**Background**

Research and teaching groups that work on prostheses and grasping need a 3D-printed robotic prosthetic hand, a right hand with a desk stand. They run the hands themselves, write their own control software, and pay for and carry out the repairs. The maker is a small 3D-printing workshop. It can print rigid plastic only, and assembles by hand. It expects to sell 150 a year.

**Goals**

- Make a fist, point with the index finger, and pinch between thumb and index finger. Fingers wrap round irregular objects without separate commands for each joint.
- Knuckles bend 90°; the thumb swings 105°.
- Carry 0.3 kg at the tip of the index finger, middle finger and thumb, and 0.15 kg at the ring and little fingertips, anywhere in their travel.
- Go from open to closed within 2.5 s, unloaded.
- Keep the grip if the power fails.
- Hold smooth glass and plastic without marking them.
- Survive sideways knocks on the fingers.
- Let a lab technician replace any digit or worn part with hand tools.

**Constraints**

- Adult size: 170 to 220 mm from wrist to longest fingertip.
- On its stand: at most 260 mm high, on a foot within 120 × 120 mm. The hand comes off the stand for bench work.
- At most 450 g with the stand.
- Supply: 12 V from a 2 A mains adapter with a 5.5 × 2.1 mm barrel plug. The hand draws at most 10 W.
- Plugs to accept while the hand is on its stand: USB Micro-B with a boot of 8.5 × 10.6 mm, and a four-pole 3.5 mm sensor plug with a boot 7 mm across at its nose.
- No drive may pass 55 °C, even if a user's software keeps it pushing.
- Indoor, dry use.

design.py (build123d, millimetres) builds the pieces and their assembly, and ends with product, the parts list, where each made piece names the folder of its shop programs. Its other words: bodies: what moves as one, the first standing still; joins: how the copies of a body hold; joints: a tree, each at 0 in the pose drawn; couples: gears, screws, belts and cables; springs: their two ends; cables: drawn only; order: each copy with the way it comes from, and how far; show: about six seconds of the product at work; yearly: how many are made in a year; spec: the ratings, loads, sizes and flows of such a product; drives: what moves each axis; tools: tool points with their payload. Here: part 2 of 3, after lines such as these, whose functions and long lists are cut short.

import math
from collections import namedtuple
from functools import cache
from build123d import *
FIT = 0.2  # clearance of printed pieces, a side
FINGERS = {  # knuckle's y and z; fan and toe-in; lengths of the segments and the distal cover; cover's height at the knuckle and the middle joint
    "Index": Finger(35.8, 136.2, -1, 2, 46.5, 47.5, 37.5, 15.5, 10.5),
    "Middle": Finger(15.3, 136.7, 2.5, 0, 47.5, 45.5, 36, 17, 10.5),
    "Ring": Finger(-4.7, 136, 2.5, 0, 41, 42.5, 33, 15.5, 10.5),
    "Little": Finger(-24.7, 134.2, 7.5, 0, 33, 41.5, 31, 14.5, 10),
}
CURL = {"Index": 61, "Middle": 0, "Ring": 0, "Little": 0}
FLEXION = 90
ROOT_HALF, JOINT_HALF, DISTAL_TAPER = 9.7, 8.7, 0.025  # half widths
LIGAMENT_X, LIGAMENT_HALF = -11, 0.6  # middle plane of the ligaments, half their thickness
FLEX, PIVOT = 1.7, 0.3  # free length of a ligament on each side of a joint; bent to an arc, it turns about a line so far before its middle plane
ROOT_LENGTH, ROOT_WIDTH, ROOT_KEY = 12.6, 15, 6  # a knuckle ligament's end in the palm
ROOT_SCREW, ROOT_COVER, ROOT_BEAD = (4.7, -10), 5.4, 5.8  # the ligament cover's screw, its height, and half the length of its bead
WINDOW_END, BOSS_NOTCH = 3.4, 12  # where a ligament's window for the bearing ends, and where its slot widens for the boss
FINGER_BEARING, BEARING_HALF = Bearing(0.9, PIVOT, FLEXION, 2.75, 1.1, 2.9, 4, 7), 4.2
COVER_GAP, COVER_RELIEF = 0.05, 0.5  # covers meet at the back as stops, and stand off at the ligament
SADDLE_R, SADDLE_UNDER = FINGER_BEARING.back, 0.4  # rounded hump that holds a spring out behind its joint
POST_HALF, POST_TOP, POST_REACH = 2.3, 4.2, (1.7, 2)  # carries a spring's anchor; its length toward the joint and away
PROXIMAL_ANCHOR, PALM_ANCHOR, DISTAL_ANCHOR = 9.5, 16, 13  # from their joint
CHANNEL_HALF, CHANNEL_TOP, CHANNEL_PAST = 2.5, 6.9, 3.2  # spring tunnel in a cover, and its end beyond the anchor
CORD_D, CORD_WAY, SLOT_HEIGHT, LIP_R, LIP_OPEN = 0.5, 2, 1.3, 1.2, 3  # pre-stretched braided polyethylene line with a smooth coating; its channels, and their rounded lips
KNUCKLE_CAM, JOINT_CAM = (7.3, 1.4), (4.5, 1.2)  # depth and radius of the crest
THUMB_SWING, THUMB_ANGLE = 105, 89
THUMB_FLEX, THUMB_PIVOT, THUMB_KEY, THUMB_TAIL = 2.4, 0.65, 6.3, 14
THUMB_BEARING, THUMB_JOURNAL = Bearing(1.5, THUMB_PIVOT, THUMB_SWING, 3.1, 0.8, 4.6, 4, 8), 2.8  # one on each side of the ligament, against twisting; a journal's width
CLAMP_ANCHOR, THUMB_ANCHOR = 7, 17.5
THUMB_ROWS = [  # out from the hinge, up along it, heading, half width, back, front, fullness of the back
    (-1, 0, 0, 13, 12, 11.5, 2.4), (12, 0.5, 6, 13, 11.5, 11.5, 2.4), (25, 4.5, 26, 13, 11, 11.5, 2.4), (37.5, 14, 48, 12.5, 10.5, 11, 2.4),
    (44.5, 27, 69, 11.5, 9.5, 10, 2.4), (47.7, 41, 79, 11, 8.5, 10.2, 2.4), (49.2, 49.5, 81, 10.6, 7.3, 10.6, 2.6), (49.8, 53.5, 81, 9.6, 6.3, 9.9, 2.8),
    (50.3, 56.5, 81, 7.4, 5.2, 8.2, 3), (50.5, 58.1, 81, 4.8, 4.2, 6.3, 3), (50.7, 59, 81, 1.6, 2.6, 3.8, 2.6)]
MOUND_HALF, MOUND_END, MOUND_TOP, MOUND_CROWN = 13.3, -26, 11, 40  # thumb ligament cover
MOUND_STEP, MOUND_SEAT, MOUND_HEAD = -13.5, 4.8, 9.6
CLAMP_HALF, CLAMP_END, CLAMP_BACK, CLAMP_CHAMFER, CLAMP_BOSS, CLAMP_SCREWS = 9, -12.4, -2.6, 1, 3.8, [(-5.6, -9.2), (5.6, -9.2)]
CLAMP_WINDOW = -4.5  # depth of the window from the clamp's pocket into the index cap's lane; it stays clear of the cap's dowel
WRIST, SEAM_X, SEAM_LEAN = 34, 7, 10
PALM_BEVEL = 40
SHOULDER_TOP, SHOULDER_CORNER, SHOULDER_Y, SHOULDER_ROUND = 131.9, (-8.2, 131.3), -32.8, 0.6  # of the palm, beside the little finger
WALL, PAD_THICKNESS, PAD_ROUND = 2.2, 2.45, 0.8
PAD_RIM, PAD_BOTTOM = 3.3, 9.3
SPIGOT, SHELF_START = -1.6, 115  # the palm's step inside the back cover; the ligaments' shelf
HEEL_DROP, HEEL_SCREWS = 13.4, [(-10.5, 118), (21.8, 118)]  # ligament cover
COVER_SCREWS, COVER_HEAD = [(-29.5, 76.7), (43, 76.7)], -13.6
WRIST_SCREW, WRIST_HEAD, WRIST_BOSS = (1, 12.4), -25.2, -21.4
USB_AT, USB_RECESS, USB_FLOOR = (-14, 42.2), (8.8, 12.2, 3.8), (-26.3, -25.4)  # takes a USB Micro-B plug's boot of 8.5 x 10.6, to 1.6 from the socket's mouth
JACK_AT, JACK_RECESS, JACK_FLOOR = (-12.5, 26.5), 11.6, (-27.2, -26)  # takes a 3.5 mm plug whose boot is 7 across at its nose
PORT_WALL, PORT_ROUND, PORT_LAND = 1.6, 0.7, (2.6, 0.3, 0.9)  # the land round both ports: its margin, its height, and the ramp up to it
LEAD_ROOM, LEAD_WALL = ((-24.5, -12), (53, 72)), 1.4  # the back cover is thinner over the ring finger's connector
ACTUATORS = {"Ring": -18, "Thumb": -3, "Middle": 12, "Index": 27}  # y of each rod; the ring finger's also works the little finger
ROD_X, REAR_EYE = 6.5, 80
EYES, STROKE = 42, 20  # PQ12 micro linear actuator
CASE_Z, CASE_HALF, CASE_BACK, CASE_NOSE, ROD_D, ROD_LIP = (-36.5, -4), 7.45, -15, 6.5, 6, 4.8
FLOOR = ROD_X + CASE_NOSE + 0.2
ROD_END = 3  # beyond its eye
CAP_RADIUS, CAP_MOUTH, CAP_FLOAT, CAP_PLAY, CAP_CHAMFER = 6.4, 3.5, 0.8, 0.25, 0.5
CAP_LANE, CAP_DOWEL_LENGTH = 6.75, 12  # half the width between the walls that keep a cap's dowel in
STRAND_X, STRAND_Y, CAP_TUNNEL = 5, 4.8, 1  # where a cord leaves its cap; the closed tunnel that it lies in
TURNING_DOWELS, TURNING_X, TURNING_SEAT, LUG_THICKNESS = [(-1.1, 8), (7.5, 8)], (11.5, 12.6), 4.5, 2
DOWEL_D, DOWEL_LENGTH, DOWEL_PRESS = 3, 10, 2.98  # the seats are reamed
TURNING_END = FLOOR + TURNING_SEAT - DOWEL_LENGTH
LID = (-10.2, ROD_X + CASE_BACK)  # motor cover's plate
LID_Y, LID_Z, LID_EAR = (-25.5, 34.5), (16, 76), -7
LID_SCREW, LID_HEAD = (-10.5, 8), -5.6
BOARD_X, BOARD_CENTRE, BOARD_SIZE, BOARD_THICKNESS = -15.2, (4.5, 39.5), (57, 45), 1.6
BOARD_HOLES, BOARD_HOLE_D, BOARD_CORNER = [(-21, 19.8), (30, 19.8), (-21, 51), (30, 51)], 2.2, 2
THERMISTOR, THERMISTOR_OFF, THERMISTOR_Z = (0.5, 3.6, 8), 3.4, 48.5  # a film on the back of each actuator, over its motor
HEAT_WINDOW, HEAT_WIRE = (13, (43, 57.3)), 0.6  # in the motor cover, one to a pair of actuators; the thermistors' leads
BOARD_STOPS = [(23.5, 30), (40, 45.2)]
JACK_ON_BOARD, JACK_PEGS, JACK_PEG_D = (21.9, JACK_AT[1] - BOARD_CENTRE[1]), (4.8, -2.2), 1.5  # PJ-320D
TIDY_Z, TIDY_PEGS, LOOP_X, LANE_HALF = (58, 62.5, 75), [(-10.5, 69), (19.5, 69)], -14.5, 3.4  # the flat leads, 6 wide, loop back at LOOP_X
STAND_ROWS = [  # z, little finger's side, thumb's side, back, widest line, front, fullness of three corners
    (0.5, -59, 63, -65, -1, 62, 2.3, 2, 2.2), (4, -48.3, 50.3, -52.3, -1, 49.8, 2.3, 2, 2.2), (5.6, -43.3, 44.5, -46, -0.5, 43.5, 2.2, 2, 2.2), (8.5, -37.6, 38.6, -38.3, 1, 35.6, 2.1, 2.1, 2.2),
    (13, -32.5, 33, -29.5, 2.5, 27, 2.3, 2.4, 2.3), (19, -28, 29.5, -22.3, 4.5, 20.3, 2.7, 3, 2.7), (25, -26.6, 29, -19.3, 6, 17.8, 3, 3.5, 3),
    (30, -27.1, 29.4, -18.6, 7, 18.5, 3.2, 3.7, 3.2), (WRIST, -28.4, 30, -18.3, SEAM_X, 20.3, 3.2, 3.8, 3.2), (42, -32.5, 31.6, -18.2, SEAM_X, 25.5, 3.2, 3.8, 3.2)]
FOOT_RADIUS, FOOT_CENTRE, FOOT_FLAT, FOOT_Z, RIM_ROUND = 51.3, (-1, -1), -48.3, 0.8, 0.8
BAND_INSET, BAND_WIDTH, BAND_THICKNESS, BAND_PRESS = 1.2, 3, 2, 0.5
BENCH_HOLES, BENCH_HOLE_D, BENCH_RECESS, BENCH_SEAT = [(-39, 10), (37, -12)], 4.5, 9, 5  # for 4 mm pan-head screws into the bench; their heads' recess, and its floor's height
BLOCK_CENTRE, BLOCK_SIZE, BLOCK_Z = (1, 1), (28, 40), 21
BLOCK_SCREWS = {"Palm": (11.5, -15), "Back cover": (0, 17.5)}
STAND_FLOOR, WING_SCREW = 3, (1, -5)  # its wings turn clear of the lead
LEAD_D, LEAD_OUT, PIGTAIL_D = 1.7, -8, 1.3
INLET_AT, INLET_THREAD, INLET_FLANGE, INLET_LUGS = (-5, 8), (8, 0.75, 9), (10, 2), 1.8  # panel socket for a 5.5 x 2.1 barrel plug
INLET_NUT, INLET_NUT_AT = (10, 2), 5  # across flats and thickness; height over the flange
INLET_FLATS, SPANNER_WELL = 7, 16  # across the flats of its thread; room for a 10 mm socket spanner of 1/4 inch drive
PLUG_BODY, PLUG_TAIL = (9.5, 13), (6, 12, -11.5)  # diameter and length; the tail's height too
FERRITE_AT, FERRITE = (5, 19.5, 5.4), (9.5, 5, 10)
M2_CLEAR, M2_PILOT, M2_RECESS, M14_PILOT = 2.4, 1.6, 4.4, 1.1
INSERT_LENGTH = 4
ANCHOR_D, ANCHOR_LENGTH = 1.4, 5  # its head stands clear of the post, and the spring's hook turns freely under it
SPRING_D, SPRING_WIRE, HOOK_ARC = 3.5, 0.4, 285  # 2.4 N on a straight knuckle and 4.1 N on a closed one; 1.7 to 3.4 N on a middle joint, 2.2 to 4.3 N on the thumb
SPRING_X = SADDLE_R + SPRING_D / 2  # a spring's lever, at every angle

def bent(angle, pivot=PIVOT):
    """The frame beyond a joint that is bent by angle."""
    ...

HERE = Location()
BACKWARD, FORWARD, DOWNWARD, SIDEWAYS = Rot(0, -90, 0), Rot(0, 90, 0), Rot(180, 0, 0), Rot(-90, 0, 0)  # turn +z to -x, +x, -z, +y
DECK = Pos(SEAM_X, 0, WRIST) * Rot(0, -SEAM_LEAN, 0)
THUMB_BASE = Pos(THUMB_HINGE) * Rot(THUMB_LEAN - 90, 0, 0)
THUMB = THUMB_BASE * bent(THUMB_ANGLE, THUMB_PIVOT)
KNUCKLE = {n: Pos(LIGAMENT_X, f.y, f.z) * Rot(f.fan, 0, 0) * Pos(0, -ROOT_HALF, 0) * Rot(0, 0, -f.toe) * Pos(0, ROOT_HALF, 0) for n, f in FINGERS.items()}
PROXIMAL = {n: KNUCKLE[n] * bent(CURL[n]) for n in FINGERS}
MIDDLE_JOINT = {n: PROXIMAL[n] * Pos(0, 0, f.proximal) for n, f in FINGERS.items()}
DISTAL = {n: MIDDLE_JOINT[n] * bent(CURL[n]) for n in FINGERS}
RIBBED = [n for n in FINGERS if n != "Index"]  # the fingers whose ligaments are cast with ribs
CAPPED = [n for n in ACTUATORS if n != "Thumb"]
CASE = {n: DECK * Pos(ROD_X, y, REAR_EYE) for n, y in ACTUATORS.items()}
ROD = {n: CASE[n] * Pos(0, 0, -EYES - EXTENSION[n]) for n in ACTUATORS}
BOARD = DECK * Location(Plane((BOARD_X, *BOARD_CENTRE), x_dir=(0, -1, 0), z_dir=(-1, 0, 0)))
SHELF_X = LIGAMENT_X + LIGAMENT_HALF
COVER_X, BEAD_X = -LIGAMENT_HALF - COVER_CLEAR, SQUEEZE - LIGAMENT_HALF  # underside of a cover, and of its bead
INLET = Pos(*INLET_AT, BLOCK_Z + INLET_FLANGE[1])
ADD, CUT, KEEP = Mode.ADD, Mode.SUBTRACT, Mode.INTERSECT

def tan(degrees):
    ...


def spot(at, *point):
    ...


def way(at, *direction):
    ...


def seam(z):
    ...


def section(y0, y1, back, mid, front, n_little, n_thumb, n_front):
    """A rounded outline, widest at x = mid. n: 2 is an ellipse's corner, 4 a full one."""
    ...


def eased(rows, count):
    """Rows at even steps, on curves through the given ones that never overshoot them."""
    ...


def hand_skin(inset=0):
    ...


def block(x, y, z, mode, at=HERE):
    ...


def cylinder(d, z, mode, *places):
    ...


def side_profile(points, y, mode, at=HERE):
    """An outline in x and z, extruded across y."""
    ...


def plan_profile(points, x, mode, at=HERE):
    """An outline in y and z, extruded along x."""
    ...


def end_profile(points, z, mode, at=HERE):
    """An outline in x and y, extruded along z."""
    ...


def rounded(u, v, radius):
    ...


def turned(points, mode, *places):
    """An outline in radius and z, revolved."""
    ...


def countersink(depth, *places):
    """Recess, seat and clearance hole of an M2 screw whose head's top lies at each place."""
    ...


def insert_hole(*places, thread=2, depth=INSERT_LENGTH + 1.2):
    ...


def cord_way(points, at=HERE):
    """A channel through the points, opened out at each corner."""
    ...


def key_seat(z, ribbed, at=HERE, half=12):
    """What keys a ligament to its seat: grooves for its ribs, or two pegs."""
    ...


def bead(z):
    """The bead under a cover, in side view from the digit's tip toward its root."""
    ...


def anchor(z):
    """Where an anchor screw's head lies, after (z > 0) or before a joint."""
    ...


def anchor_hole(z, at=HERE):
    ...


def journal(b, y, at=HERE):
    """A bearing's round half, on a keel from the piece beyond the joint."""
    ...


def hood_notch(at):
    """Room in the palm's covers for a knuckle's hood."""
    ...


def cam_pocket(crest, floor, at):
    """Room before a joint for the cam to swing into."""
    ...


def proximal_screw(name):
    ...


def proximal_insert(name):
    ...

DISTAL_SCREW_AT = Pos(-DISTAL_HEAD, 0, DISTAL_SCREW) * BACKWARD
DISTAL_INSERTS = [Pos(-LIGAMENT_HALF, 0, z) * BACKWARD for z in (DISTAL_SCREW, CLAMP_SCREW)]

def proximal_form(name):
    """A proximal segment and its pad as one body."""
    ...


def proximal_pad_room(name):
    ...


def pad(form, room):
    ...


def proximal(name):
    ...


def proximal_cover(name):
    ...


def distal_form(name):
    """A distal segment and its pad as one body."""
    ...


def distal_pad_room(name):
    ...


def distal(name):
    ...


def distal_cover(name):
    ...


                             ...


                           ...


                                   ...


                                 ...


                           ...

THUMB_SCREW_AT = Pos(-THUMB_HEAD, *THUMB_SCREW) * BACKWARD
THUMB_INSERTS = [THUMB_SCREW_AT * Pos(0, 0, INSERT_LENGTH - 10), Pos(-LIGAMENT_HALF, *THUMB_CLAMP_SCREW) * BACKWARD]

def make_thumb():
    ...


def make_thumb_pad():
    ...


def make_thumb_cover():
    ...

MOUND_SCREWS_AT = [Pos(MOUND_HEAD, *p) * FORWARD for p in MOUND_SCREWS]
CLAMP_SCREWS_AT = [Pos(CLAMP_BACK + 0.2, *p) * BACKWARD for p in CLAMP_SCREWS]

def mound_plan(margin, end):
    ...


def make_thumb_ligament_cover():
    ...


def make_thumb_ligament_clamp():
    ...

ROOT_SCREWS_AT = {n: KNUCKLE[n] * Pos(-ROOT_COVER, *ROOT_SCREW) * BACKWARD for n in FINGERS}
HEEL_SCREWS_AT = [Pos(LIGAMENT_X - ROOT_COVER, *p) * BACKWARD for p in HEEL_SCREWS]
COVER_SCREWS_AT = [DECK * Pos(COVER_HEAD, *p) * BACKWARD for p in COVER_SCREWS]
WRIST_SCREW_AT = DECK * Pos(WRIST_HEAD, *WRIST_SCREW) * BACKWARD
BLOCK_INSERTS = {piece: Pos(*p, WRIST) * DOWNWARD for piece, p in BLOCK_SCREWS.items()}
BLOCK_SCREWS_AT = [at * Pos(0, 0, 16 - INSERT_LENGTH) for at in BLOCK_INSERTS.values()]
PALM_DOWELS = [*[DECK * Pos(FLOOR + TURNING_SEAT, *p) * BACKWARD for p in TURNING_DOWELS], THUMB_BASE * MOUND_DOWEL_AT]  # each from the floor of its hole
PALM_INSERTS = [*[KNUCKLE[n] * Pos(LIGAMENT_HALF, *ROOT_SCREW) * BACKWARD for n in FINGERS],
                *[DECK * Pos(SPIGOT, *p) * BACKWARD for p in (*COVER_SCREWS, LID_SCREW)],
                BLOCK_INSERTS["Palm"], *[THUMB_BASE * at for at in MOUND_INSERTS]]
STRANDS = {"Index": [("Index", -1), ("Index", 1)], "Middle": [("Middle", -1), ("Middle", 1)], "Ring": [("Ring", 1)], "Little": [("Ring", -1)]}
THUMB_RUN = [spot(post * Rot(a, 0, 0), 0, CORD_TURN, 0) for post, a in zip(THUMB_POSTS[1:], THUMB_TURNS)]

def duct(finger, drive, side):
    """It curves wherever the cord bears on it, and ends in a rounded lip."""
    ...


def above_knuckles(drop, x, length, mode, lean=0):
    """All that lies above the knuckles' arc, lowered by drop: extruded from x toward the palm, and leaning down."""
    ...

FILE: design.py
def palm_bevel():
    above_knuckles(FLEX - 0.1 - 2 * tan(PALM_BEVEL), SHELF_X - 2, 70, CUT, PALM_BEVEL)


def palm_shoulder():
    """The palm's side runs on a little past the seam before it falls with the bevel, and its edge is blended."""
    (x, z), low = SHOULDER_CORNER, SHELF_START
    with BuildPart() as part:
        add(hand_skin())
        side_profile([(seam(low), low), (seam(SHOULDER_TOP), SHOULDER_TOP), (x, z, 1.5), (x + (z - low) / tan(PALM_BEVEL), low)], (-60, -20), KEEP)
        side = part.faces().filter_by(GeomType.BSPLINE)[0]
        fillet([e for e in side.edges() if (p := e.center()).Z > low + 1 and p.X > seam(p.Z) + 0.1 and p.Y < -21], SHOULDER_ROUND)  # its upper edges
        block((-30, 30), (SHOULDER_Y, 0), (low - 1, 140), CUT)
    return part.part


@cache
def palm_form():
    """The palm and its pad as one body."""
    with BuildPart() as part:
        add(hand_skin())
        side_profile([(SEAM_X, WRIST), (40, WRIST), (40, 139), (SHELF_X, 139), (SHELF_X, WRIST + (SEAM_X - SHELF_X) / tan(SEAM_LEAN))], (-60, 60), KEEP)
        palm_bevel()
        add(palm_shoulder())
    return part.part


@cache
def palm_pad_room():
    with BuildPart() as part:
        side_profile([(PAD_RIM, PAD_BOTTOM, 5), (30, PAD_BOTTOM - 0.7), (30, 106), (PAD_RIM, 87.4, 1)], (-60, 60), ADD, DECK)
        add(hand_skin(PAD_THICKNESS), mode=CUT)
        fillet(part.faces().filter_by(GeomType.BSPLINE).edges().sort_by(Axis.Z)[:2], PAD_ROUND)  # all round the recess's floor
        plan_profile([(-MOUND_HALF - 3, 20), (-MOUND_HALF - 3, MOUND_END - 3, 9), (50, MOUND_END - 3), (50, 20)], (-30, 30), CUT, THUMB_BASE)  # bare round the thumb's base
        cylinder(CORD_WAY + 2, (0, 30), CUT, Location(Plane(THUMB_RUN[0], z_dir=THUMB_RUN[1] - THUMB_RUN[0])))  # spine over the thumb cord's channel
    return part.part


def make_palm_pad():
    return pad(palm_form(), palm_pad_room())


@cache
def palm_spigot():
    """The step that locates the back cover, and the ligaments' shelf."""
    low, step = WRIST + WALL + 0.5, SPIGOT / math.cos(math.radians(SEAM_LEAN))
    with BuildPart() as part:
        add(hand_skin(WALL + FIT + 0.1))
        side_profile([(seam(low) + step, low), (seam(low) + 1, low), (seam(130) + 1, 130), (SHELF_X + 1, 139), (SHELF_X, 139), (SHELF_X, SHELF_START), (seam(SHELF_START) + step, SHELF_START)], (-60, 60), KEEP)
        palm_bevel()
    return part.part


def thumb_plinth(mode, margin=0):
    half, back = MOUND_HALF + margin, THUMB_ROWS[0][4] + margin
    end_profile([(LIGAMENT_HALF + margin, -half), (-back, -half, 9), (-back, half, 9), (LIGAMENT_HALF + margin, half)], (-9, margin - COVER_GAP), mode, THUMB_BASE)


def make_palm():
    rear, front, reach = REAR_EYE + CASE_Z[1] + FIT, REAR_EYE + CASE_Z[0] - FIT, REAR_EYE - EYES - STROKE
    ring, thumb, middle, index = ACTUATORS.values()
    slot, cap, bay = DOWEL_D / 2 + FIT, CAP_LANE, (ring - CASE_HALF - FIT, index + CASE_HALF + FIT)
    cross, cheek_x, cheek_z = TURNING_DOWELS[1][0] + 3.4, -THUMB_BEARING.back - FIT, -THUMB_BEARING.length - FIT
    with BuildPart() as part:
        add(palm_form())
        add(palm_pad_room(), mode=CUT)
        add(palm_spigot())

        # thumb's base
        thumb_plinth(ADD)
        plan_profile(mound_plan(0, MOUND_STEP), (LIGAMENT_HALF, MOUND_SEAT), ADD, THUMB_BASE)  # where the palm falls away, a land carries the foot and its insert
        plan_profile(mound_plan(FIT, 20), (MOUND_SEAT, 30), CUT, THUMB_BASE)
        side_profile([(LIGAMENT_HALF, MOUND_STEP - FIT), (30, MOUND_STEP - FIT), (30, 20), (-THUMB_ROWS[0][4] - 0.5, 20), (-THUMB_ROWS[0][4] - 0.5, -COVER_GAP),
                      (cheek_x, -COVER_GAP), (cheek_x, cheek_z), (LIGAMENT_HALF, cheek_z)], (-MOUND_HALF - FIT, MOUND_HALF + FIT), CUT, THUMB_BASE)
        block((CLAMP_BACK - FIT, 1), (-CLAMP_HALF - FIT, CLAMP_HALF + FIT), (CLAMP_END - FIT, -THUMB_FLEX + FIT), CUT, THUMB_BASE)
        # the spring's channel and the end of the clamp's pocket open into the index cap's lane, which passes close under them
        block((-CHANNEL_TOP, 1), (-CHANNEL_HALF - FIT, CHANNEL_HALF + FIT), (MOUND_STEP - FIT, 1), CUT, THUMB_BASE)
        block((CLAMP_WINDOW, 1), (0, CLAMP_HALF + FIT), (MOUND_STEP - FIT, -CLAMP_ANCHOR - CHANNEL_PAST), CUT, THUMB_BASE)

        # bay for the actuators, lanes for their caps, and the thumb cord's cross run
        plan_profile([(bay[0], rear), (bay[0], front), (ring - cap, front - 1), (ring - cap, reach - cap, CAP_RADIUS), (ring + cap, reach - cap, CAP_RADIUS), (ring + cap, front - 1), (ring + cap + 1, front),
                      (thumb - 5.4, front), (thumb - 5.4, reach - 4, 1), (thumb - 1.6, reach - 7.5), (thumb - 1.6, 5.2, 2), (cross, 5.2, 2), (cross, reach - cap),
                      (index + cap, reach - cap, CAP_RADIUS), (index + cap, front - 1), (bay[1], front), (bay[1], rear)], (-5, FLOOR), CUT, DECK)
        block((0, FLOOR + 1), (thumb + 5.4, middle - cap), (reach - 4, front), ADD, DECK)  # keeps the thumb's cord on its rod's dowel
        left, right = middle + cap, index - cap  # with this rib, every rod's dowel runs between two walls
        end_profile([(FLOOR + 1, left), (0.4, left), (0, left + 0.4), (0, right - 0.4), (0.4, right), (FLOOR + 1, right)], (reach - cap - 1, front), ADD, DECK)
        for y, z in TURNING_DOWELS:  # a lug carries each turning dowel's far end and keeps the cord on it
            block((TURNING_END, TURNING_END + LUG_THICKNESS), (y - 3.6, y + 3.6), (z - 3.5, z + 2.8), ADD, DECK)
        for at in CASE.values():
            side_profile([(-12, CASE_Z[1]), (3.2, CASE_Z[1]), (3.2, 3.3, 3), (-12, 3.3)], (-2.7, 2.7), CUT, at)
            side_profile([(-12, -slot), (slot, -slot, DOWEL_D / 2), (slot, slot, DOWEL_D / 2), (-12, slot)], (-DOWEL_LENGTH / 2 - FIT, DOWEL_LENGTH / 2 + FIT), CUT, at)
        cylinder(DOWEL_PRESS, (0, DOWEL_LENGTH), CUT, *PALM_DOWELS)

        # cord channels, ligament seats and the knuckles' journals
        cord_way([THUMB_RUN[0] + (THUMB_RUN[1] - THUMB_RUN[0]) * 0.04, THUMB_RUN[1]])
        for name, at in KNUCKLE.items():
            for drive, side in STRANDS[name]:
                add(duct(name, drive, side), mode=CUT)
            block((-2, LIGAMENT_HALF), (-ROOT_WIDTH / 2 - FIT, ROOT_WIDTH / 2 + FIT), (-ROOT_LENGTH - FIT, -FLEX), CUT, at)
            block((-2, LIGAMENT_HALF + 0.1), (-ROOT_HALF - FIT, ROOT_HALF + FIT), (-FLEX - 0.1, 0), CUT, at)
            key_seat(-ROOT_KEY, name in RIBBED, at, ROOT_WIDTH / 2 + 0.1)
            journal(FINGER_BEARING, (-BEARING_HALF, BEARING_HALF), at * DOWNWARD)
            cam_pocket(KNUCKLE_CAM[0], -1, at)

        insert_hole(*PALM_INSERTS[:-2])
        insert_hole(PALM_INSERTS[-2], depth=INSERT_LENGTH + 2)
        insert_hole(PALM_INSERTS[-1], depth=2 * INSERT_LENGTH)  # through, into the index cap's lane; its screw ends short of that
        cylinder(M2_PILOT, (-17, 0), CUT, *HEEL_SCREWS_AT)
    return part.part


def make_ligament_cover():
    sides, post = (FINGERS["Little"].y - 5.5, FINGERS["Index"].y + 8), POST_REACH[0] - PALM_ANCHOR
    with BuildPart() as part:
        plan_profile([(sides[0], SHELF_START + 0.3, 3), (sides[1], SHELF_START + 0.3, 3), (sides[1], 140), (sides[0], 140)], (LIGAMENT_X - ROOT_COVER, SHELF_X), ADD)
        above_knuckles(HEEL_DROP, LIGAMENT_X + COVER_X, 5, CUT)  # its heel lies on the shelf
        for at in KNUCKLE.values():
            side_profile([(-2, -ROOT_LENGTH), (-2, 0), (COVER_X, 0), *bead(-ROOT_KEY), (COVER_X, -ROOT_LENGTH)], (-ROOT_BEAD, ROOT_BEAD), ADD, at)
        above_knuckles(WALL + FIT + (LIGAMENT_X + 30) * tan(SEAM_LEAN), -30, 30, CUT, -SEAM_LEAN)  # clear of the back cover's top wall
        for at in KNUCKLE.values():  # a trough for each spring, notched for the saddle
            side_profile([(-7, -PALM_ANCHOR - 8), (-POST_TOP, -PALM_ANCHOR - 8), (-POST_TOP, post), (FIT - SADDLE_R, post), (FIT - SADDLE_R, -WINDOW_END), (1, -WINDOW_END), (1, 0), (-7, 0)],
                         (-CHANNEL_HALF, CHANNEL_HALF), CUT, at)
            hood_notch(at)
            anchor_hole(-PALM_ANCHOR, at)
        countersink(8, *ROOT_SCREWS_AT.values(), *HEEL_SCREWS_AT)
    return part.part


def port(x, z):
    """A frame on a port's axis, z out through the little finger's side."""
    return DECK * Pos(x, 0, z) * Rot(90, 0, 0)


def usb_outline(size, margin=0):
    u, v = size[0] / 2 + margin, size[1] / 2 + margin
    return rounded((-u, u), (-v, v), size[2] + margin)


def port_land():
    """The low land that both ports lie in."""
    (margin, height, _), (u, v), (x, z) = PORT_LAND, USB_AT, JACK_AT
    side, top, r = USB_RECESS[0] / 2 + margin, v + USB_RECESS[1] / 2 + margin, JACK_RECESS / 2 + margin
    with BuildPart() as part:
        add(hand_skin(-height))
        side_profile([(x - r, z - r, r - 0.3), (x + r + 0.6, z - r, r - 0.3), (u + side - 0.4, top, 5), (u - side, top, 5)], (-45, -20), KEEP, DECK)
    return part.part


def land_face(part):
    return part.faces().filter_by(GeomType.BSPLINE).filter_by(lambda face: len(face.inner_wires()) == 2).sort_by(Axis.Y)[0]


def lead_room():
    with BuildPart() as part:
        add(hand_skin(LEAD_WALL))
        plan_profile(rounded(*LEAD_ROOM, 3), (-30, -10), KEEP, DECK)
    return part.part


@cache
def back_cover_room():
    with BuildPart() as part:
        add(hand_skin(WALL))
        add(lead_room())
        block((-50, 50), (-60, 60), (0, WRIST + WALL), CUT)
        above_knuckles(WALL, -40, 40 + LIGAMENT_X - LIGAMENT_HALF - FIT, CUT)
        # bosses for the screws and ports, and posts that hold the board down
        for side, (y, z) in zip((-1, 1), COVER_SCREWS):
            plan_profile(rounded(sorted((y - side * 3.2, y + side * 12)), (z - 3.2, z + 3.2), 3.1), (LID_EAR, -30), CUT, DECK)
        cylinder(7, (WRIST_HEAD - WRIST_BOSS, 10), CUT, WRIST_SCREW_AT)
        end_profile(rounded((-25, BLOCK_SCREWS["Back cover"][0] + 3.5), (BLOCK_SCREWS["Back cover"][1] - 3.5, BLOCK_SCREWS["Back cover"][1] + 3.5), 3), (WRIST, WRIST + 6.7), CUT)
        cylinder(4.2, (0, 20), CUT, *[DECK * Pos(BOARD_X - BOARD_THICKNESS, *p) * BACKWARD for p in BOARD_HOLES])
        end_profile(usb_outline(USB_RECESS, PORT_WALL), (-USB_FLOOR[1], 45), CUT, port(*USB_AT))
        cylinder(JACK_RECESS + 2 * PORT_WALL + 1.4, (-JACK_FLOOR[1], 45), CUT, port(*JACK_AT))
        block((-30, USB_AT[0] + 5), (JACK_FLOOR[1], -45), (JACK_AT[1], USB_AT[1]), CUT, DECK)
    return part.part


def make_back_cover():
    with BuildPart() as part:
        add(hand_skin())
        add(port_land())
        side_profile([(SEAM_X, WRIST), (seam(139), 139), (-40, 139), (-40, WRIST)], (-60, 60), KEEP)
        above_knuckles(0, -40, 50, CUT)
        add(back_cover_room(), mode=CUT)
        for at in KNUCKLE.values():
            block((-LIGAMENT_HALF - FIT, 3), (-ROOT_HALF - 0.15, ROOT_HALF + 0.15), (-FLEX - FIT, 3), CUT, at)
            block((-CHANNEL_TOP, 0), (-CHANNEL_HALF, CHANNEL_HALF), (-4, 3), CUT, at)
            hood_notch(at)
        countersink(10, *COVER_SCREWS_AT, WRIST_SCREW_AT)
        insert_hole(BLOCK_INSERTS["Back cover"])

        # recesses for the USB and muscle-sensor plugs
        end_profile(usb_outline(USB_RECESS), (-USB_FLOOR[0], 45), CUT, port(*USB_AT))
        end_profile(usb_outline((3.6, 8.4, 1)), (20, 30), CUT, port(*USB_AT))
        turned([(0, 20), (3.7, 20), (3.7, -JACK_FLOOR[0]), (JACK_RECESS / 2, -JACK_FLOOR[0]), (JACK_RECESS / 2, 45), (0, 45)], CUT, port(*JACK_AT))
        chamfer(land_face(part).outer_wire().edges(), PORT_LAND[2], PORT_LAND[1] - 0.03, reference=land_face(part))
        fillet([e for mouth in land_face(part).inner_wires() for e in mouth.edges()], PORT_ROUND)
        x, y = INLET_AT  # notch for the power socket's lugs
        end_profile([(x - 4.5, y - 3.2, 2), (12, y - 3.2), (12, y + 3.2), (x - 4.5, y + 3.2, 2)], (WRIST - 1, WRIST + WALL + 0.5), CUT)
    return part.part


# ================================================================ drive block
LID_SCREW_AT = Pos(LID_HEAD, *LID_SCREW) * BACKWARD
LID_INSERT = Pos(WRIST_BOSS, *WRIST_SCREW) * BACKWARD
PAIRS = [("Ring", "Thumb"), ("Middle", "Index")]
THERMISTORS = {n: Pos(LID[1], ACTUATORS[n] + side * THERMISTOR_OFF, THERMISTOR_Z) for pair in PAIRS for n, side in zip(pair, (1, -1))}

def make_motor_cover():
    (low, high), (left, right) = LID_Z, LID_Y
    ears, keeper, edge = [Pos(0, *p) * FORWARD for p in COVER_SCREWS], TURNING_DOWELS[1][0], BOARD_CENTRE[0] + BOARD_SIZE[0] / 2
    with BuildPart() as part:
        plan_profile([(left, high), (left, 52), (left + 0.5, 51), (left + 0.5, low, 1), (LID_SCREW[0] - 3.3, low), (LID_SCREW[0] - 3.3, LID_SCREW[1] - 3.2, 2),
                      (keeper + 2.8, LID_SCREW[1] - 3.2, 2), (keeper + 2.8, low), (right, low, 1), (right, high)], LID, ADD)
        turned([(0, LID[0]), (2.3, LID[0]), (2.3, LID[1]), (1.8, TURNING_END - 0.3), (0, TURNING_END - 0.3)], ADD, *[Pos(0, *p) * FORWARD for p in TURNING_DOWELS])  # keep the turning dowels in
        for z in BOARD_STOPS:  # they take the plugs' push on the board, and the thermistors' leads pass between them
            block((BOARD_X - BOARD_THICKNESS, LID[1]), (edge + FIT, edge + 3), z, ADD)
        for side, y, ear in ((-1, left, COVER_SCREWS[0]), (1, right, COVER_SCREWS[1])):  # cheeks that hold the actuators together, with an ear each
            block((LID[0], SPIGOT), (y - side, y + side * 2), (52, ear[1] - 3.5), ADD)
            plan_profile(rounded((y + side * FIT, ear[0] + side * 2.6), (ear[1] - 8, ear[1] + 3), 1), (LID_EAR, SPIGOT), ADD)
        block((LID[1], 0), (left - FIT, right + FIT), (low, high + 10), CUT)
        cylinder(M2_CLEAR, (LID[0], 0), CUT, *ears)
        cylinder(6.2, (LID[0], SPIGOT), ADD, Pos(0, *LID_SCREW) * FORWARD)
        countersink(6, LID_SCREW_AT)
        cylinder(6.4, (WRIST_BOSS - LID[1], 0), ADD, LID_INSERT)
        insert_hole(LID_INSERT)
        peg = BOARD_HOLE_D / 2 - FIT
        turned([(0, BOARD_X - LID[1]), (2.1, BOARD_X - LID[1]), (2.1, 0), (peg, 0), (peg, 1.2), (peg - 0.3, 1.5), (0, 1.5)], ADD, *[Pos(BOARD_X, *p) * BACKWARD for p in BOARD_HOLES])
        plan_profile(rounded((left - 3, -8), (JACK_AT[1] - 3.7, JACK_AT[1] + 4.5), 1), (LID[0] - 1, 0), CUT)  # window for the jack
        for pair in PAIRS:
            y = sum(ACTUATORS[n] for n in pair) / 2
            plan_profile(rounded((y - HEAT_WINDOW[0] / 2, y + HEAT_WINDOW[0] / 2), HEAT_WINDOW[1], 1), (LID[0] - 1, 0), CUT)
        cylinder(3 + 2 * FIT, (LID[0] - 1, 0), CUT, *[Pos(0, *p) * FORWARD for p in TIDY_PEGS])
    return part.part


def make_cable_tidy():
    tongue, step, nose = TIDY_Z
    top, floor, under = BOARD_X - BOARD_THICKNESS, LOOP_X + 1, LID[0] - 0.1
    with BuildPart() as part:
        side_profile([(under, tongue), (BOARD_X, tongue), (BOARD_X, step), (top - 1.2, step), (floor - 1.5, nose, 2), (under, nose)], (LID_Y[0] + 3, LID_Y[1] - 3), ADD)
        for y in ACTUATORS.values():  # a straight lane for each flat lead
            side_profile([(top + 0.3, step - 1), (floor + 0.3, nose + 1), (top - 3, nose + 1), (top - 3, step - 1)], (y - LANE_HALF, y + LANE_HALF), CUT)
        turned([(0, -1), (1.5, -1), (1.5, 1.1), (1.2, 1.4), (0, 1.4)], ADD, *[Pos(LID[0], *p) * FORWARD for p in TIDY_PEGS])
    return part.part


def make_control_board():
    with BuildPart() as part:
        with BuildSketch():
            RectangleRounded(*BOARD_SIZE, BOARD_CORNER)
            with Locations(*[(BOARD_CENTRE[0] - y, z - BOARD_CENTRE[1]) for y, z in BOARD_HOLES]):
                Circle(BOARD_HOLE_D / 2, mode=CUT)
            with Locations(*[(JACK_ON_BOARD[0] + x, JACK_ON_BOARD[1]) for x in JACK_PEGS]):
                Circle(JACK_PEG_D / 2, mode=CUT)
        extrude(amount=BOARD_THICKNESS)
    return part.part


def make_sensor_jack():
    """PJ-320D, for a four-pole 3.5 mm plug; it hangs under the board."""
    bore = Pos(0, 0, -2.5) * FORWARD
    with BuildPart() as part:
        block((-5.6, 6.2), (-2.9, 2.9), (-5, 0), ADD)
        cylinder(4.9, (6, 8.2), ADD, bore)
        cylinder(3.6, (-5, 9), CUT, bore)
        cylinder(JACK_PEG_D - 0.1, (-0.1, 1), ADD, *[Pos(x, 0, 0) for x in JACK_PEGS])
    return part.part


def make_thermistor():
    """Its origin is on the glued face, where the leads leave."""
    thickness, width, length = THERMISTOR
    with BuildPart() as part:
        plan_profile(rounded((-width / 2, width / 2), (0, length), 0.5), (-thickness, 0), ADD)
    return part.part


def cap_outline(radius, top):
    return [(-radius, top), (-radius, -radius, radius - 0.05), (radius, -radius, radius - 0.05), (radius, top)]


def make_motor_cap():
    r, inner = CAP_RADIUS, STRAND_Y - CORD_D / 2
    with BuildPart() as part:
        plan_profile(cap_outline(r, CAP_MOUTH), (-5.5, CASE_NOSE - 0.1), ADD)
        chamfer(part.faces().sort_by(Axis.X)[-1].edges().filter_by(lambda e: e.center().Z < CAP_MOUTH - 0.1), CAP_CHAMFER)
        with BuildPart(mode=CUT):  # the cord is threaded through a closed tunnel, with the help of a window at its nose, and can't leave it when slack
            across = (STRAND_X - CAP_TUNNEL / 2, STRAND_X + CAP_TUNNEL / 2)
            plan_profile(cap_outline(inner + CAP_TUNNEL, CAP_MOUTH + 1), across, ADD)
            block(across, (-1.5, 1.5), (-r - 1, 0), ADD)
            plan_profile(cap_outline(inner, CAP_MOUTH + 1), (0, 8), CUT)
        bore, slot = ROD_D / 2 + CAP_PLAY, DOWEL_D / 2 + CAP_PLAY
        turned([(0, -ROD_END), (bore, -ROD_END), (bore, CAP_MOUTH - 0.3), (bore + 0.3, CAP_MOUTH), (0, CAP_MOUTH)], CUT)
        # A taut cord seats the cap on the rod's end; the conical spring lifts it along this slot when the cord goes slack.
        side_profile(rounded((-slot, slot), (-slot, DOWEL_D / 2 + CAP_FLOAT), DOWEL_D / 2), (-r - 1, r + 1), CUT)
    return part.part


def make_actuator_case():
    with BuildPart() as part:
        end_profile([(CASE_BACK, -CASE_HALF, 2), (-2, -CASE_HALF), (-1, -CASE_NOSE), (CASE_NOSE, -CASE_NOSE, CASE_NOSE - 0.1),
                     (CASE_NOSE, CASE_NOSE, CASE_NOSE - 0.1), (-1, CASE_NOSE), (-2, CASE_HALF), (CASE_BACK, CASE_HALF, 2)], CASE_Z, ADD)
        side_profile([(-3, CASE_Z[1]), (-3, 3, 2.9), (3, 3, 2.9), (3, CASE_Z[1])], (-2.5, 2.5), ADD)
        cylinder(DOWEL_D, (-3, 3), CUT, SIDEWAYS)
        cylinder(ROD_D + 0.1, (CASE_Z[0], CASE_Z[1] - 2), CUT, HERE)
    return part.part


def make_actuator_rod():
    r = ROD_D / 2
    with BuildPart() as part:
        turned([(0, -ROD_END), (r - 0.6, -ROD_END), (r, 0.6 - ROD_END), (r, ROD_LIP), (r + 0.6, ROD_LIP), (r + 0.6, ROD_LIP + 0.6), (r, ROD_LIP + 0.6), (r, 34), (0, 34)], ADD)
        cylinder(DOWEL_D, (-4, 4), CUT, SIDEWAYS)
    return part.part


def make_conical_spring():
    with BuildPart() as part:
        turned([(3.1, ROD_LIP), (3.5, ROD_LIP), (5.1, CAP_MOUTH), (4.7, CAP_MOUTH)], ADD)
    return part.part


def return_spring(anchors, angle, pivot):
    """An extension spring with two hooks."""
    bore = SPRING_D - 2 * SPRING_WIRE
    play = (bore - ANCHOR_D) / 2  # a hook's far side bears on its screw
    hooks = [at * Pos(-SPRING_X, 0, z - play) for at, z in zip((DOWNWARD, bent(angle, pivot)), anchors)]
    start, end = (spot(at, 0, 0, -bore / 2) for at in hooks)
    with BuildPart() as part:
        with BuildLine() as path:
            if angle:
                FilletPolyline(start, (-SPRING_X, 0, SPRING_X * tan(angle / 2)), end, radius=SPRING_X)
            else:
                Line(start, end)
        with BuildSketch(Plane(start)):
            Circle(SPRING_D / 2)
            Circle(bore / 2, mode=CUT)
        sweep(path=path.line)
        for at in hooks:
            root = at * Pos(0, 0, (SPRING_WIRE - SPRING_D) / 2)
            block((-SPRING_WIRE / 2, SPRING_WIRE / 2), (-SPRING_D / 2 + 0.2, 0.3), (-0.3, 0.22), ADD, root)
            with BuildSketch(root * SIDEWAYS):
                Circle(SPRING_WIRE / 2 - 0.005)
            revolve(axis=Axis(at.position, way(at, 1, 0, 0)), revolution_arc=HOOK_ARC)
    return part.part


# ================================================================ stand
BLOCK_INSERT = Pos(*WING_SCREW, BLOCK_Z) * DOWNWARD
WING_SCREW_AT = Pos(*WING_SCREW, BLOCK_Z - STAND_FLOOR) * DOWNWARD


def foot(inset):
    with BuildSketch() as sketch:
        with Locations(FOOT_CENTRE):
            Circle(FOOT_RADIUS - inset)
        with Locations((0, FOOT_FLAT + inset)):
            Rectangle(200, 20, align=(Align.CENTER, Align.MAX), mode=CUT)
        fillet(sketch.vertices().group_by(Axis.Y)[0], 15 - inset)
    return sketch.sketch


def hexagon(flats):
    with BuildSketch() as sketch:
        RegularPolygon(flats / 2, 6, major_radius=False)
    return sketch.sketch


def double_d(margin):
    """The power socket's thread, with its two flats."""
    with BuildSketch() as sketch:
        Circle(INLET_THREAD[0] / 2 + margin)
        Rectangle(INLET_FLATS + 2 * margin, 2 * INLET_THREAD[0], mode=KEEP)
    return sketch.sketch


def block_outline(margin):
    return rounded(*[(c - s / 2 - margin, c + s / 2 + margin) for c, s in zip(BLOCK_CENTRE, BLOCK_SIZE)], 4 + margin)


def make_stand():
    ceiling = BLOCK_Z - STAND_FLOOR
    with BuildPart() as part:
        add(Solid.make_loft([Pos(0, 0, z) * section(*row) for z, *row in eased(STAND_ROWS, 36)]))
        extrude(Pos(0, 0, FOOT_Z) * foot(0), WRIST - FOOT_Z, mode=KEEP)
        fillet([e for e in part.faces().filter_by(GeomType.BSPLINE)[0].edges() if e.bounding_box().max.Z < STAND_ROWS[2][0]], RIM_ROUND)
        # socket for the connector block, hollow for the wing screw and the power plug, and the lead's way out
        end_profile(block_outline(FIT), (BLOCK_Z, WRIST + 1), CUT)
        chamfer(part.faces().sort_by(Axis.Z)[-1].inner_wires()[0].edges(), 0.6)
        turned([(0, 0), (31, 0), (29, 5.5), (16, ceiling), (0, ceiling)], CUT, Pos(0, 1, 0))
        cylinder(3.4, (-STAND_FLOOR - 1, 1), CUT, WING_SCREW_AT)
        cylinder(PLUG_BODY[0] + 1, (-8, 0), CUT, INLET)
        block((LEAD_OUT - 2.3, LEAD_OUT + 2.3), (20, 60), (0, LEAD_D + 0.5), CUT)
        hole, head = BENCH_HOLE_D / 2, BENCH_RECESS / 2
        turned([(0, -BENCH_SEAT), (hole, -BENCH_SEAT), (hole, 0), (head, 0), (head, 15), (0, 15)], CUT, *[Pos(*p, BENCH_SEAT) for p in BENCH_HOLES])
        extrude(foot(BAND_INSET) - foot(BAND_INSET + BAND_WIDTH), BAND_THICKNESS, mode=CUT)
    return part.part


def make_grip_band():
    with BuildPart() as part:
        with BuildSketch():
            add(foot(BAND_INSET - BAND_PRESS / 2))
            add(foot(BAND_INSET + BAND_WIDTH + BAND_PRESS / 2), mode=CUT)
            with Locations((LEAD_OUT, FOOT_RADIUS)):
                Rectangle(5, 20, mode=CUT)  # open for the lead
        extrude(amount=BAND_THICKNESS)
    return part.part


def make_stand_block():
    with BuildPart() as part:
        end_profile(block_outline(0), (BLOCK_Z, WRIST), ADD)
        chamfer(part.edges().group_by(Axis.Z)[0], 0.6)
        countersink(14, *BLOCK_SCREWS_AT)
        insert_hole(BLOCK_INSERT, thread=3, depth=8.5)
        # seat for the power socket, a hole that keys its flats, and a well for the spanner on its nut
        flange, well = INLET_FLANGE[0] / 2 + FIT, SPANNER_WELL / 2
        turned([(0, -INLET_FLANGE[1]), (flange + 0.4, -INLET_FLANGE[1]), (flange, 0.4 - INLET_FLANGE[1]), (flange, 0), (0, 0)], CUT, INLET)
        extrude(INLET * double_d(FIT), INLET_NUT_AT, mode=CUT)
        end_profile([(-2 * well, -well), (well, -well, well - 0.05), (well, well, well - 0.05), (-2 * well, well)], (INLET_NUT_AT, WRIST - BLOCK_Z), CUT, INLET)
    return part.part


# ================================================================ standard parts
def countersunk_screw(length):
    """ISO 14581, M2 with a T6 six-lobe socket."""
    with BuildPart() as part:
        turned([(0, 0), (1.9, 0), (1.9, -0.3), (1, -1.2), (1, 0.2 - length), (0.8, -length), (0, -length)], ADD)
        with BuildSketch():
            Circle(0.88)
            with PolarLocations(0.95, 6):
                Circle(0.32, mode=CUT)
        extrude(amount=-0.7, mode=CUT)
    return part.part


def make_clamp_screw():
    """ISO 1580, M2 x 5."""
    with BuildPart() as part:
        turned([(0, 1.3), (2, 1.3, 0.6), (2, 0), (1, 0), (1, -4.8), (0.8, -5), (0, -5)], ADD)
        block((-3, 3), (-0.25, 0.25), (0.7, 2), CUT)
    return part.part


def make_anchor_screw():
    """DIN 912, M1.4 x 5."""
    with BuildPart() as part:
        turned([(0, 1.4), (1.15, 1.4), (1.3, 1.25), (1.3, 0), (ANCHOR_D / 2, 0), (ANCHOR_D / 2, 0.2 - ANCHOR_LENGTH), (0.5, -ANCHOR_LENGTH), (0, -ANCHOR_LENGTH)], ADD)
        with BuildSketch(Plane.XY.offset(1.4)):
            RegularPolygon(0.65, 6, major_radius=False)
        extrude(amount=-1, mode=CUT)
    return part.part


def make_wing_screw():
    """M3 x 10."""
    with BuildPart() as part:
        turned([(0, 4), (2.5, 4), (3.25, 0), (1.5, 0), (1.5, -9.7), (1.2, -10), (0, -10)], ADD)
        side_profile([(-3, 0.5), (-9, 4, 2), (-7, 8.5, 2), (-1.5, 3.5), (1.5, 3.5), (7, 8.5, 2), (9, 4, 2), (3, 0.5)], (-0.7, 0.7), ADD)
    return part.part


def make_power_socket():
    """For a 5.5 x 2.1 barrel plug; its origin is the flange's bearing face."""
    length, (flange, thickness) = INLET_THREAD[2], INLET_FLANGE
    with BuildPart() as part:
        extrude(double_d(0), length)
        cylinder(flange, (-thickness, 0), ADD, HERE)
        turned([(0, -thickness), (3, -thickness), (2.73, 0.5 - thickness), (2.73, length - 1.3), (1, length - 1.3), (1, 0), (0, -0.6)], CUT)
        for side in (-1, 1):
            block((-1, 1), (side * INLET_LUGS - 0.2, side * INLET_LUGS + 0.2), (length, length + 3), ADD)
    return part.part


def make_power_socket_nut():
    with BuildPart() as part:
        extrude(hexagon(INLET_NUT[0]), INLET_NUT[1])
        cylinder(INLET_THREAD[0], (-1, 3), CUT, HERE)
    return part.part


def make_power_plug():
    """The adapter's right-angle barrel plug, as it sits in the socket."""
    (d, length), (tail, reach, height), face = PLUG_BODY, PLUG_TAIL, -INLET_FLANGE[1]
    with BuildPart() as part:
        turned([(0, face - length), (d / 2, face - length, 1.5), (d / 2, face), (2.75, face), (2.75, face + 9.5, 0.4), (1.05, face + 9.5), (1.05, face + 1), (0, face + 1)], ADD)
        cylinder(tail, (0, reach), ADD, Pos(0, 0, height) * FORWARD)
    return part.part


def sleeve(outside, inside, z):
    with BuildPart() as part:
        cylinder(outside, z, ADD, HERE)
        cylinder(inside, z, CUT, HERE)
    return part.part


def dowel(length):
    with BuildPart() as part:
        cylinder(DOWEL_D, (0, length), ADD, HERE)
        chamfer(part.edges().filter_by(GeomType.CIRCLE), 0.3)
    return part.part


def make_dowel(): return dowel(DOWEL_LENGTH)
def make_cap_dowel(): return dowel(CAP_DOWEL_LENGTH)
def make_insert(): return sleeve(3, 2, (-INSERT_LENGTH, 0))
def make_stand_insert(): return sleeve(4, 3, (-INSERT_LENGTH, 0))
def make_ferrite(): return sleeve(*FERRITE[:2], (-FERRITE[2] / 2, FERRITE[2] / 2))


# ================================================================ each finger's own pieces
def make_index_proximal(): return proximal("Index")
def make_index_proximal_pad(): return pad(proximal_form("Index"), proximal_pad_room("Index"))
def make_index_proximal_cover(): return proximal_cover("Index")
def make_index_distal(): return distal("Index")
def make_index_distal_pad(): return pad(distal_form("Index"), distal_pad_room("Index"))
def make_index_distal_cover(): return distal_cover("Index")


def make_middle_proximal(): return proximal("Middle")
def make_middle_proximal_pad(): return pad(proximal_form("Middle"), proximal_pad_room("Middle"))
def make_middle_proximal_cover(): return proximal_cover("Middle")
def make_middle_distal(): return distal("Middle")
def make_middle_distal_pad(): return pad(distal_form("Middle"), distal_pad_room("Middle"))
def make_middle_distal_cover(): return distal_cover("Middle")


def make_ring_proximal(): return proximal("Ring")
def make_ring_proximal_pad(): return pad(proximal_form("Ring"), proximal_pad_room("Ring"))
def make_ring_proximal_cover(): return proximal_cover("Ring")
def make_ring_distal(): return distal("Ring")
def make_ring_distal_pad(): return pad(distal_form("Ring"), distal_pad_room("Ring"))
def make_ring_distal_cover(): return distal_cover("Ring")


def make_little_proximal(): return proximal("Little")
def make_little_proximal_pad(): return pad(proximal_form("Little"), proximal_pad_room("Little"))
def make_little_proximal_cover(): return proximal_cover("Little")
def make_little_distal(): return distal("Little")
def make_little_distal_pad(): return pad(distal_form("Little"), distal_pad_room("Little"))
def make_little_distal_cover(): return distal_cover("Little")


# ================================================================ where the small parts sit
Hinge = namedtuple("Hinge", "on moves at angle pivot travel ligament drive spring saddle anchors")  # anchors: on the body that has the saddle, and on the other
HINGES = {"thumb base": Hinge("palm", "thumb", THUMB_BASE, THUMB_ANGLE, THUMB_PIVOT, THUMB_SWING, "Thumb ligament-1", "Thumb",
                              "Thumb return spring", THUMB_BASE, {"palm": CLAMP_ANCHOR, "thumb": THUMB_ANCHOR})}
for name in FINGERS:
    low, drive = name.lower(), STRANDS[name][0][0]
    own, number = ("", RIBBED.index(name) + 1) if name in RIBBED else (f"{name} ", 1)
    near, far = f"{low} proximal", f"{low} distal"
    HINGES[f"{low} knuckle"] = Hinge("palm", near, KNUCKLE[name], CURL[name], PIVOT, FLEXION, f"{own}knuckle ligament-{number}".capitalize(), drive,
                                     f"{own}return spring".capitalize(), PROXIMAL[name] * DOWNWARD, {near: PROXIMAL_ANCHOR, "palm": PALM_ANCHOR})
    HINGES[f"{low} middle joint"] = Hinge(near, far, MIDDLE_JOINT[name], CURL[name], PIVOT, FLEXION, f"{own}joint ligament-{number}".capitalize(), drive,
                                          f"{own}joint return spring".capitalize(), MIDDLE_JOINT[name], {near: PROXIMAL_ANCHOR, far: DISTAL_ANCHOR})


def spring_ends(h):
    """The body and the place of each of a joint's anchor screws."""
    (first, before), (second, beyond) = h.anchors.items()
    return [(first, h.saddle * anchor(-before)), (second, h.saddle * bent(h.angle, h.pivot) * anchor(beyond))]


def joint_spring(joint):
    h = HINGES[joint]
    return return_spring(h.anchors.values(), h.angle, h.pivot)


Seat = namedtuple("Seat", "copy piece host body at")
SEATS = []


def seat(piece, host, body, *places):
    """Lists copies of a small part, each under the piece that takes it or that it holds."""
    for at in places:
        SEATS.append(Seat(f"{piece}-{len(seats(piece)) + 1}", piece, host, body, at))


def seats(piece, host=None):
    return [s for s in SEATS if s.piece == piece and host in (None, s.host)]


ON_CORD = Pos(0, 0, CORD_D)
for name in FINGERS:
    low = name.lower()
    seat("Insert M2", f"{name} proximal", f"{low} proximal", PROXIMAL[name] * proximal_insert(name))
    seat("Insert M2", f"{name} distal", f"{low} distal", *[DISTAL[name] * at for at in DISTAL_INSERTS])
    seat("Screw M2x10", f"{name} proximal cover", f"{low} proximal", PROXIMAL[name] * proximal_screw(name))
    seat("Screw M2x10", f"{name} distal cover", f"{low} distal", DISTAL[name] * DISTAL_SCREW_AT)
    seat("Cord clamp screw", f"{name} distal", f"{low} distal", DISTAL[name] * DISTAL_INSERTS[1] * ON_CORD)
seat("Insert M2", "Thumb", "thumb", *[THUMB * at for at in THUMB_INSERTS])
seat("Insert M2", "Palm", "palm", *PALM_INSERTS)
seat("Insert M2", "Motor cover", "palm", DECK * LID_INSERT)
seat("Insert M2", "Back cover", "palm", BLOCK_INSERTS["Back cover"])
seat("Insert M3", "Stand block", "palm", BLOCK_INSERT)
seat("Screw M2x10", "Thumb cover", "thumb", THUMB * THUMB_SCREW_AT)
seat("Screw M2x10", "Ligament cover", "palm", *ROOT_SCREWS_AT.values())
seat("Screw M2x10", "Thumb ligament cover", "palm", *[THUMB_BASE * at for at in MOUND_SCREWS_AT])
seat("Cord clamp screw", "Thumb", "thumb", THUMB * THUMB_INSERTS[1] * ON_CORD)
seat("Screw M2x6", "Thumb ligament clamp", "palm", *[THUMB_BASE * at for at in CLAMP_SCREWS_AT])
seat("Screw M2x8", "Motor cover", "palm", DECK * LID_SCREW_AT)
seat("Screw M2x8", "Back cover", "palm", WRIST_SCREW_AT)
seat("Screw M2x16", "Back cover", "palm", *COVER_SCREWS_AT)
seat("Screw M2x16", "Stand block", "palm", *BLOCK_SCREWS_AT)
seat("Knuckle screw M2x16", "Ligament cover", "palm", *HEEL_SCREWS_AT)
seat("Dowel", "Palm", "palm", *PALM_DOWELS)
ACROSS_EYE = SIDEWAYS * Pos(0, 0, -DOWEL_LENGTH / 2)
for name in ACTUATORS:
    seat("Actuator case", name, "palm", CASE[name])
    seat("Actuator rod", name, f"{name.lower()} rod", ROD[name])
    seat("Dowel", f"{name} case", "palm", CASE[name] * ACROSS_EYE)
    seat("Thermistor", name, "palm", DECK * THERMISTORS[name])
    if name in CAPPED:
        seat("Cap dowel", f"{name} rod", f"{name.lower()} rod", ROD[name] * SIDEWAYS * Pos(0, 0, -CAP_DOWEL_LENGTH / 2))
        seat("Conical spring", name, f"{name.lower()} rod", ROD[name])
        seat("Motor cap", name, f"{name.lower()} rod", ROD[name])
    else:
        seat("Dowel", f"{name} rod", f"{name.lower()} rod", ROD[name] * ACROSS_EYE)
for name, h in HINGES.items():
    seat(h.spring, name, list(h.anchors)[1], h.saddle)
    for body, at in spring_ends(h):
        seat("Anchor screw", name, body, at)


def one(piece, host):
    return seats(piece, host)[0].copy


def copies(piece, shape):
    return [s.at * shape for s in seats(piece)]


if __name__ == "__main__":
    knuckle_strip, joint_strip = make_knuckle_ligament(), make_joint_ligament()
    assembly = Compound(children=[
        HERE * make_stand(),  # Stand-1
        HERE * make_grip_band(),  # Grip band-1
        HERE * make_stand_block(),  # Stand block-1
        HERE * make_palm(),  # Palm-1
        HERE * make_palm_pad(),  # Palm pad-1
        HERE * make_back_cover(),  # Back cover-1
        HERE * make_ligament_cover(),  # Ligament cover-1
        DECK * make_motor_cover(),  # Motor cover-1
        DECK * make_cable_tidy(),  # Cable tidy-1
        BOARD * make_control_board(),  # Control board-1
        BOARD * Pos(JACK_ON_BOARD) * make_sensor_jack(),  # Sensor jack-1
        KNUCKLE["Index"] * make_index_knuckle_ligament(),  # Index knuckle ligament-1
        PROXIMAL["Index"] * make_index_proximal(),  # Index proximal-1
        PROXIMAL["Index"] * make_index_proximal_pad(),  # Index proximal pad-1
        PROXIMAL["Index"] * make_index_proximal_cover(),  # Index proximal cover-1
        DISTAL["Index"] * make_index_distal(),  # Index distal-1
        DISTAL["Index"] * make_index_distal_pad(),  # Index distal pad-1
        DISTAL["Index"] * make_index_distal_cover(),  # Index distal cover-1
        PROXIMAL["Middle"] * make_middle_proximal(),  # Middle proximal-1
        PROXIMAL["Middle"] * make_middle_proximal_pad(),  # Middle proximal pad-1
        PROXIMAL["Middle"] * make_middle_proximal_cover(),  # Middle proximal cover-1
        DISTAL["Middle"] * make_middle_distal(),  # Middle distal-1
        DISTAL["Middle"] * make_middle_distal_pad(),  # Middle distal pad-1
        DISTAL["Middle"] * make_middle_distal_cover(),  # Middle distal cover-1
        PROXIMAL["Ring"] * make_ring_proximal(),  # Ring proximal-1
        PROXIMAL["Ring"] * make_ring_proximal_pad(),  # Ring proximal pad-1
        PROXIMAL["Ring"] * make_ring_proximal_cover(),  # Ring proximal cover-1
        DISTAL["Ring"] * make_ring_distal(),  # Ring distal-1
        DISTAL["Ring"] * make_ring_distal_pad(),  # Ring distal pad-1
        DISTAL["Ring"] * make_ring_distal_cover(),  # Ring distal cover-1
        PROXIMAL["Little"] * make_little_proximal(),  # Little proximal-1
        PROXIMAL["Little"] * make_little_proximal_pad(),  # Little proximal pad-1
        PROXIMAL["Little"] * make_little_proximal_cover(),  # Little proximal cover-1
        DISTAL["Little"] * make_little_distal(),  # Little distal-1
        DISTAL["Little"] * make_little_distal_pad(),  # Little distal pad-1
        DISTAL["Little"] * make_little_distal_cover(),  # Little distal cover-1
        MIDDLE_JOINT["Index"] * make_index_joint_ligament(),  # Index joint ligament-1
        *[KNUCKLE[n] * knuckle_strip for n in RIBBED],  # Knuckle ligament
        *[MIDDLE_JOINT[n] * joint_strip for n in RIBBED],  # Joint ligament
        THUMB * make_thumb(),  # Thumb-1
        THUMB * make_thumb_pad(),  # Thumb pad-1
        THUMB * make_thumb_cover(),  # Thumb cover-1
        THUMB_BASE * make_thumb_ligament(),  # Thumb ligament-1
        THUMB_BASE * make_thumb_ligament_cover(),  # Thumb ligament cover-1
        THUMB_BASE * make_thumb_ligament_clamp(),  # Thumb ligament clamp-1
        *copies("Actuator case", make_actuator_case()),  # Actuator case
        *copies("Actuator rod", make_actuator_rod()),  # Actuator rod
        *copies("Motor cap", make_motor_cap()),  # Motor cap
        *copies("Conical spring", make_conical_spring()),  # Conical spring
        *copies("Dowel", make_dowel()),  # Dowel
        *copies("Cap dowel", make_cap_dowel()),  # Cap dowel
        *copies("Thermistor", make_thermistor()),  # Thermistor
        *copies("Return spring", joint_spring("middle knuckle")),  # Return spring
        *copies("Joint return spring", joint_spring("middle middle joint")),  # Joint return spring
        *copies("Index return spring", joint_spring("index knuckle")),  # Index return spring
        *copies("Index joint return spring", joint_spring("index middle joint")),  # Index joint return spring
        *copies("Thumb return spring", joint_spring("thumb base")),  # Thumb return spring
        *copies("Anchor screw", make_anchor_screw()),  # Anchor screw
        *copies("Cord clamp screw", make_clamp_screw()),  # Cord clamp screw
        *copies("Screw M2x6", countersunk_screw(6)),  # Screw M2x6
        *copies("Screw M2x8", countersunk_screw(8)),  # Screw M2x8
        *copies("Screw M2x10", countersunk_screw(10)),  # Screw M2x10
        *copies("Screw M2x16", countersunk_screw(16)),  # Screw M2x16
        *copies("Knuckle screw M2x16", countersunk_screw(16)),  # Knuckle screw M2x16
        *copies("Insert M2", make_insert()),  # Insert M2
        *copies("Insert M3", make_stand_insert()),  # Insert M3
        WING_SCREW_AT * make_wing_screw(),  # Wing screw-1
        INLET * make_power_socket(),  # Power socket-1
        INLET * Pos(0, 0, INLET_NUT_AT) * make_power_socket_nut(),  # Power socket nut-1
        INLET * make_power_plug(),  # Power plug-1
        Pos(FERRITE_AT) * FORWARD * make_ferrite(),  # Ferrite-1
    ])


# ================================================================ pieces
DIGIT_LINKS = [f"{n} {part}" for n in FINGERS for part in ("proximal", "distal")] + ["Thumb"]
PADDED = {**{f"{n} proximal": PROXIMAL[n] for n in FINGERS}, **{f"{n} distal": DISTAL[n] for n in FINGERS}, "Thumb": THUMB, "Palm": DECK}
PRINTED = [*PADDED, *[f"{link} cover" for link in DIGIT_LINKS], "Back cover", "Ligament cover", "Thumb ligament cover", "Thumb ligament clamp",
           "Motor cover", "Motor cap", "Cable tidy", "Stand", "Stand block"]
LIGAMENTS = sorted({h.ligament.rpartition("-")[0] for h in HINGES.values()})
ACTUATOR = "PQ12-100-12-P micro linear actuator 12 V 0.21 A, 50 N, 10 mm/s, stroke 20, with potentiometer"


def made(names, material, finish):
    return {n: {"folder": n.lower().replace(" ", "_"), "material": material, "finish": finish} for n in names}


def screw(title, d, pitch, start, length, finish="stainless steel"):
    """A negative pitch: it forms its own thread in the print."""
    return {"bought": title, "material": "stainless steel 304", "finish": finish, "threads": [{"male": True, "d": d, "pitch": pitch, "from": [0, 0, -start], "to": [0, 0, -length]}]}


def six_lobe(length, pitch=0.4):
    return screw(f"six-lobe countersunk screw ISO 14581 M2x{length}, T6", 2, pitch, 1.2, length)
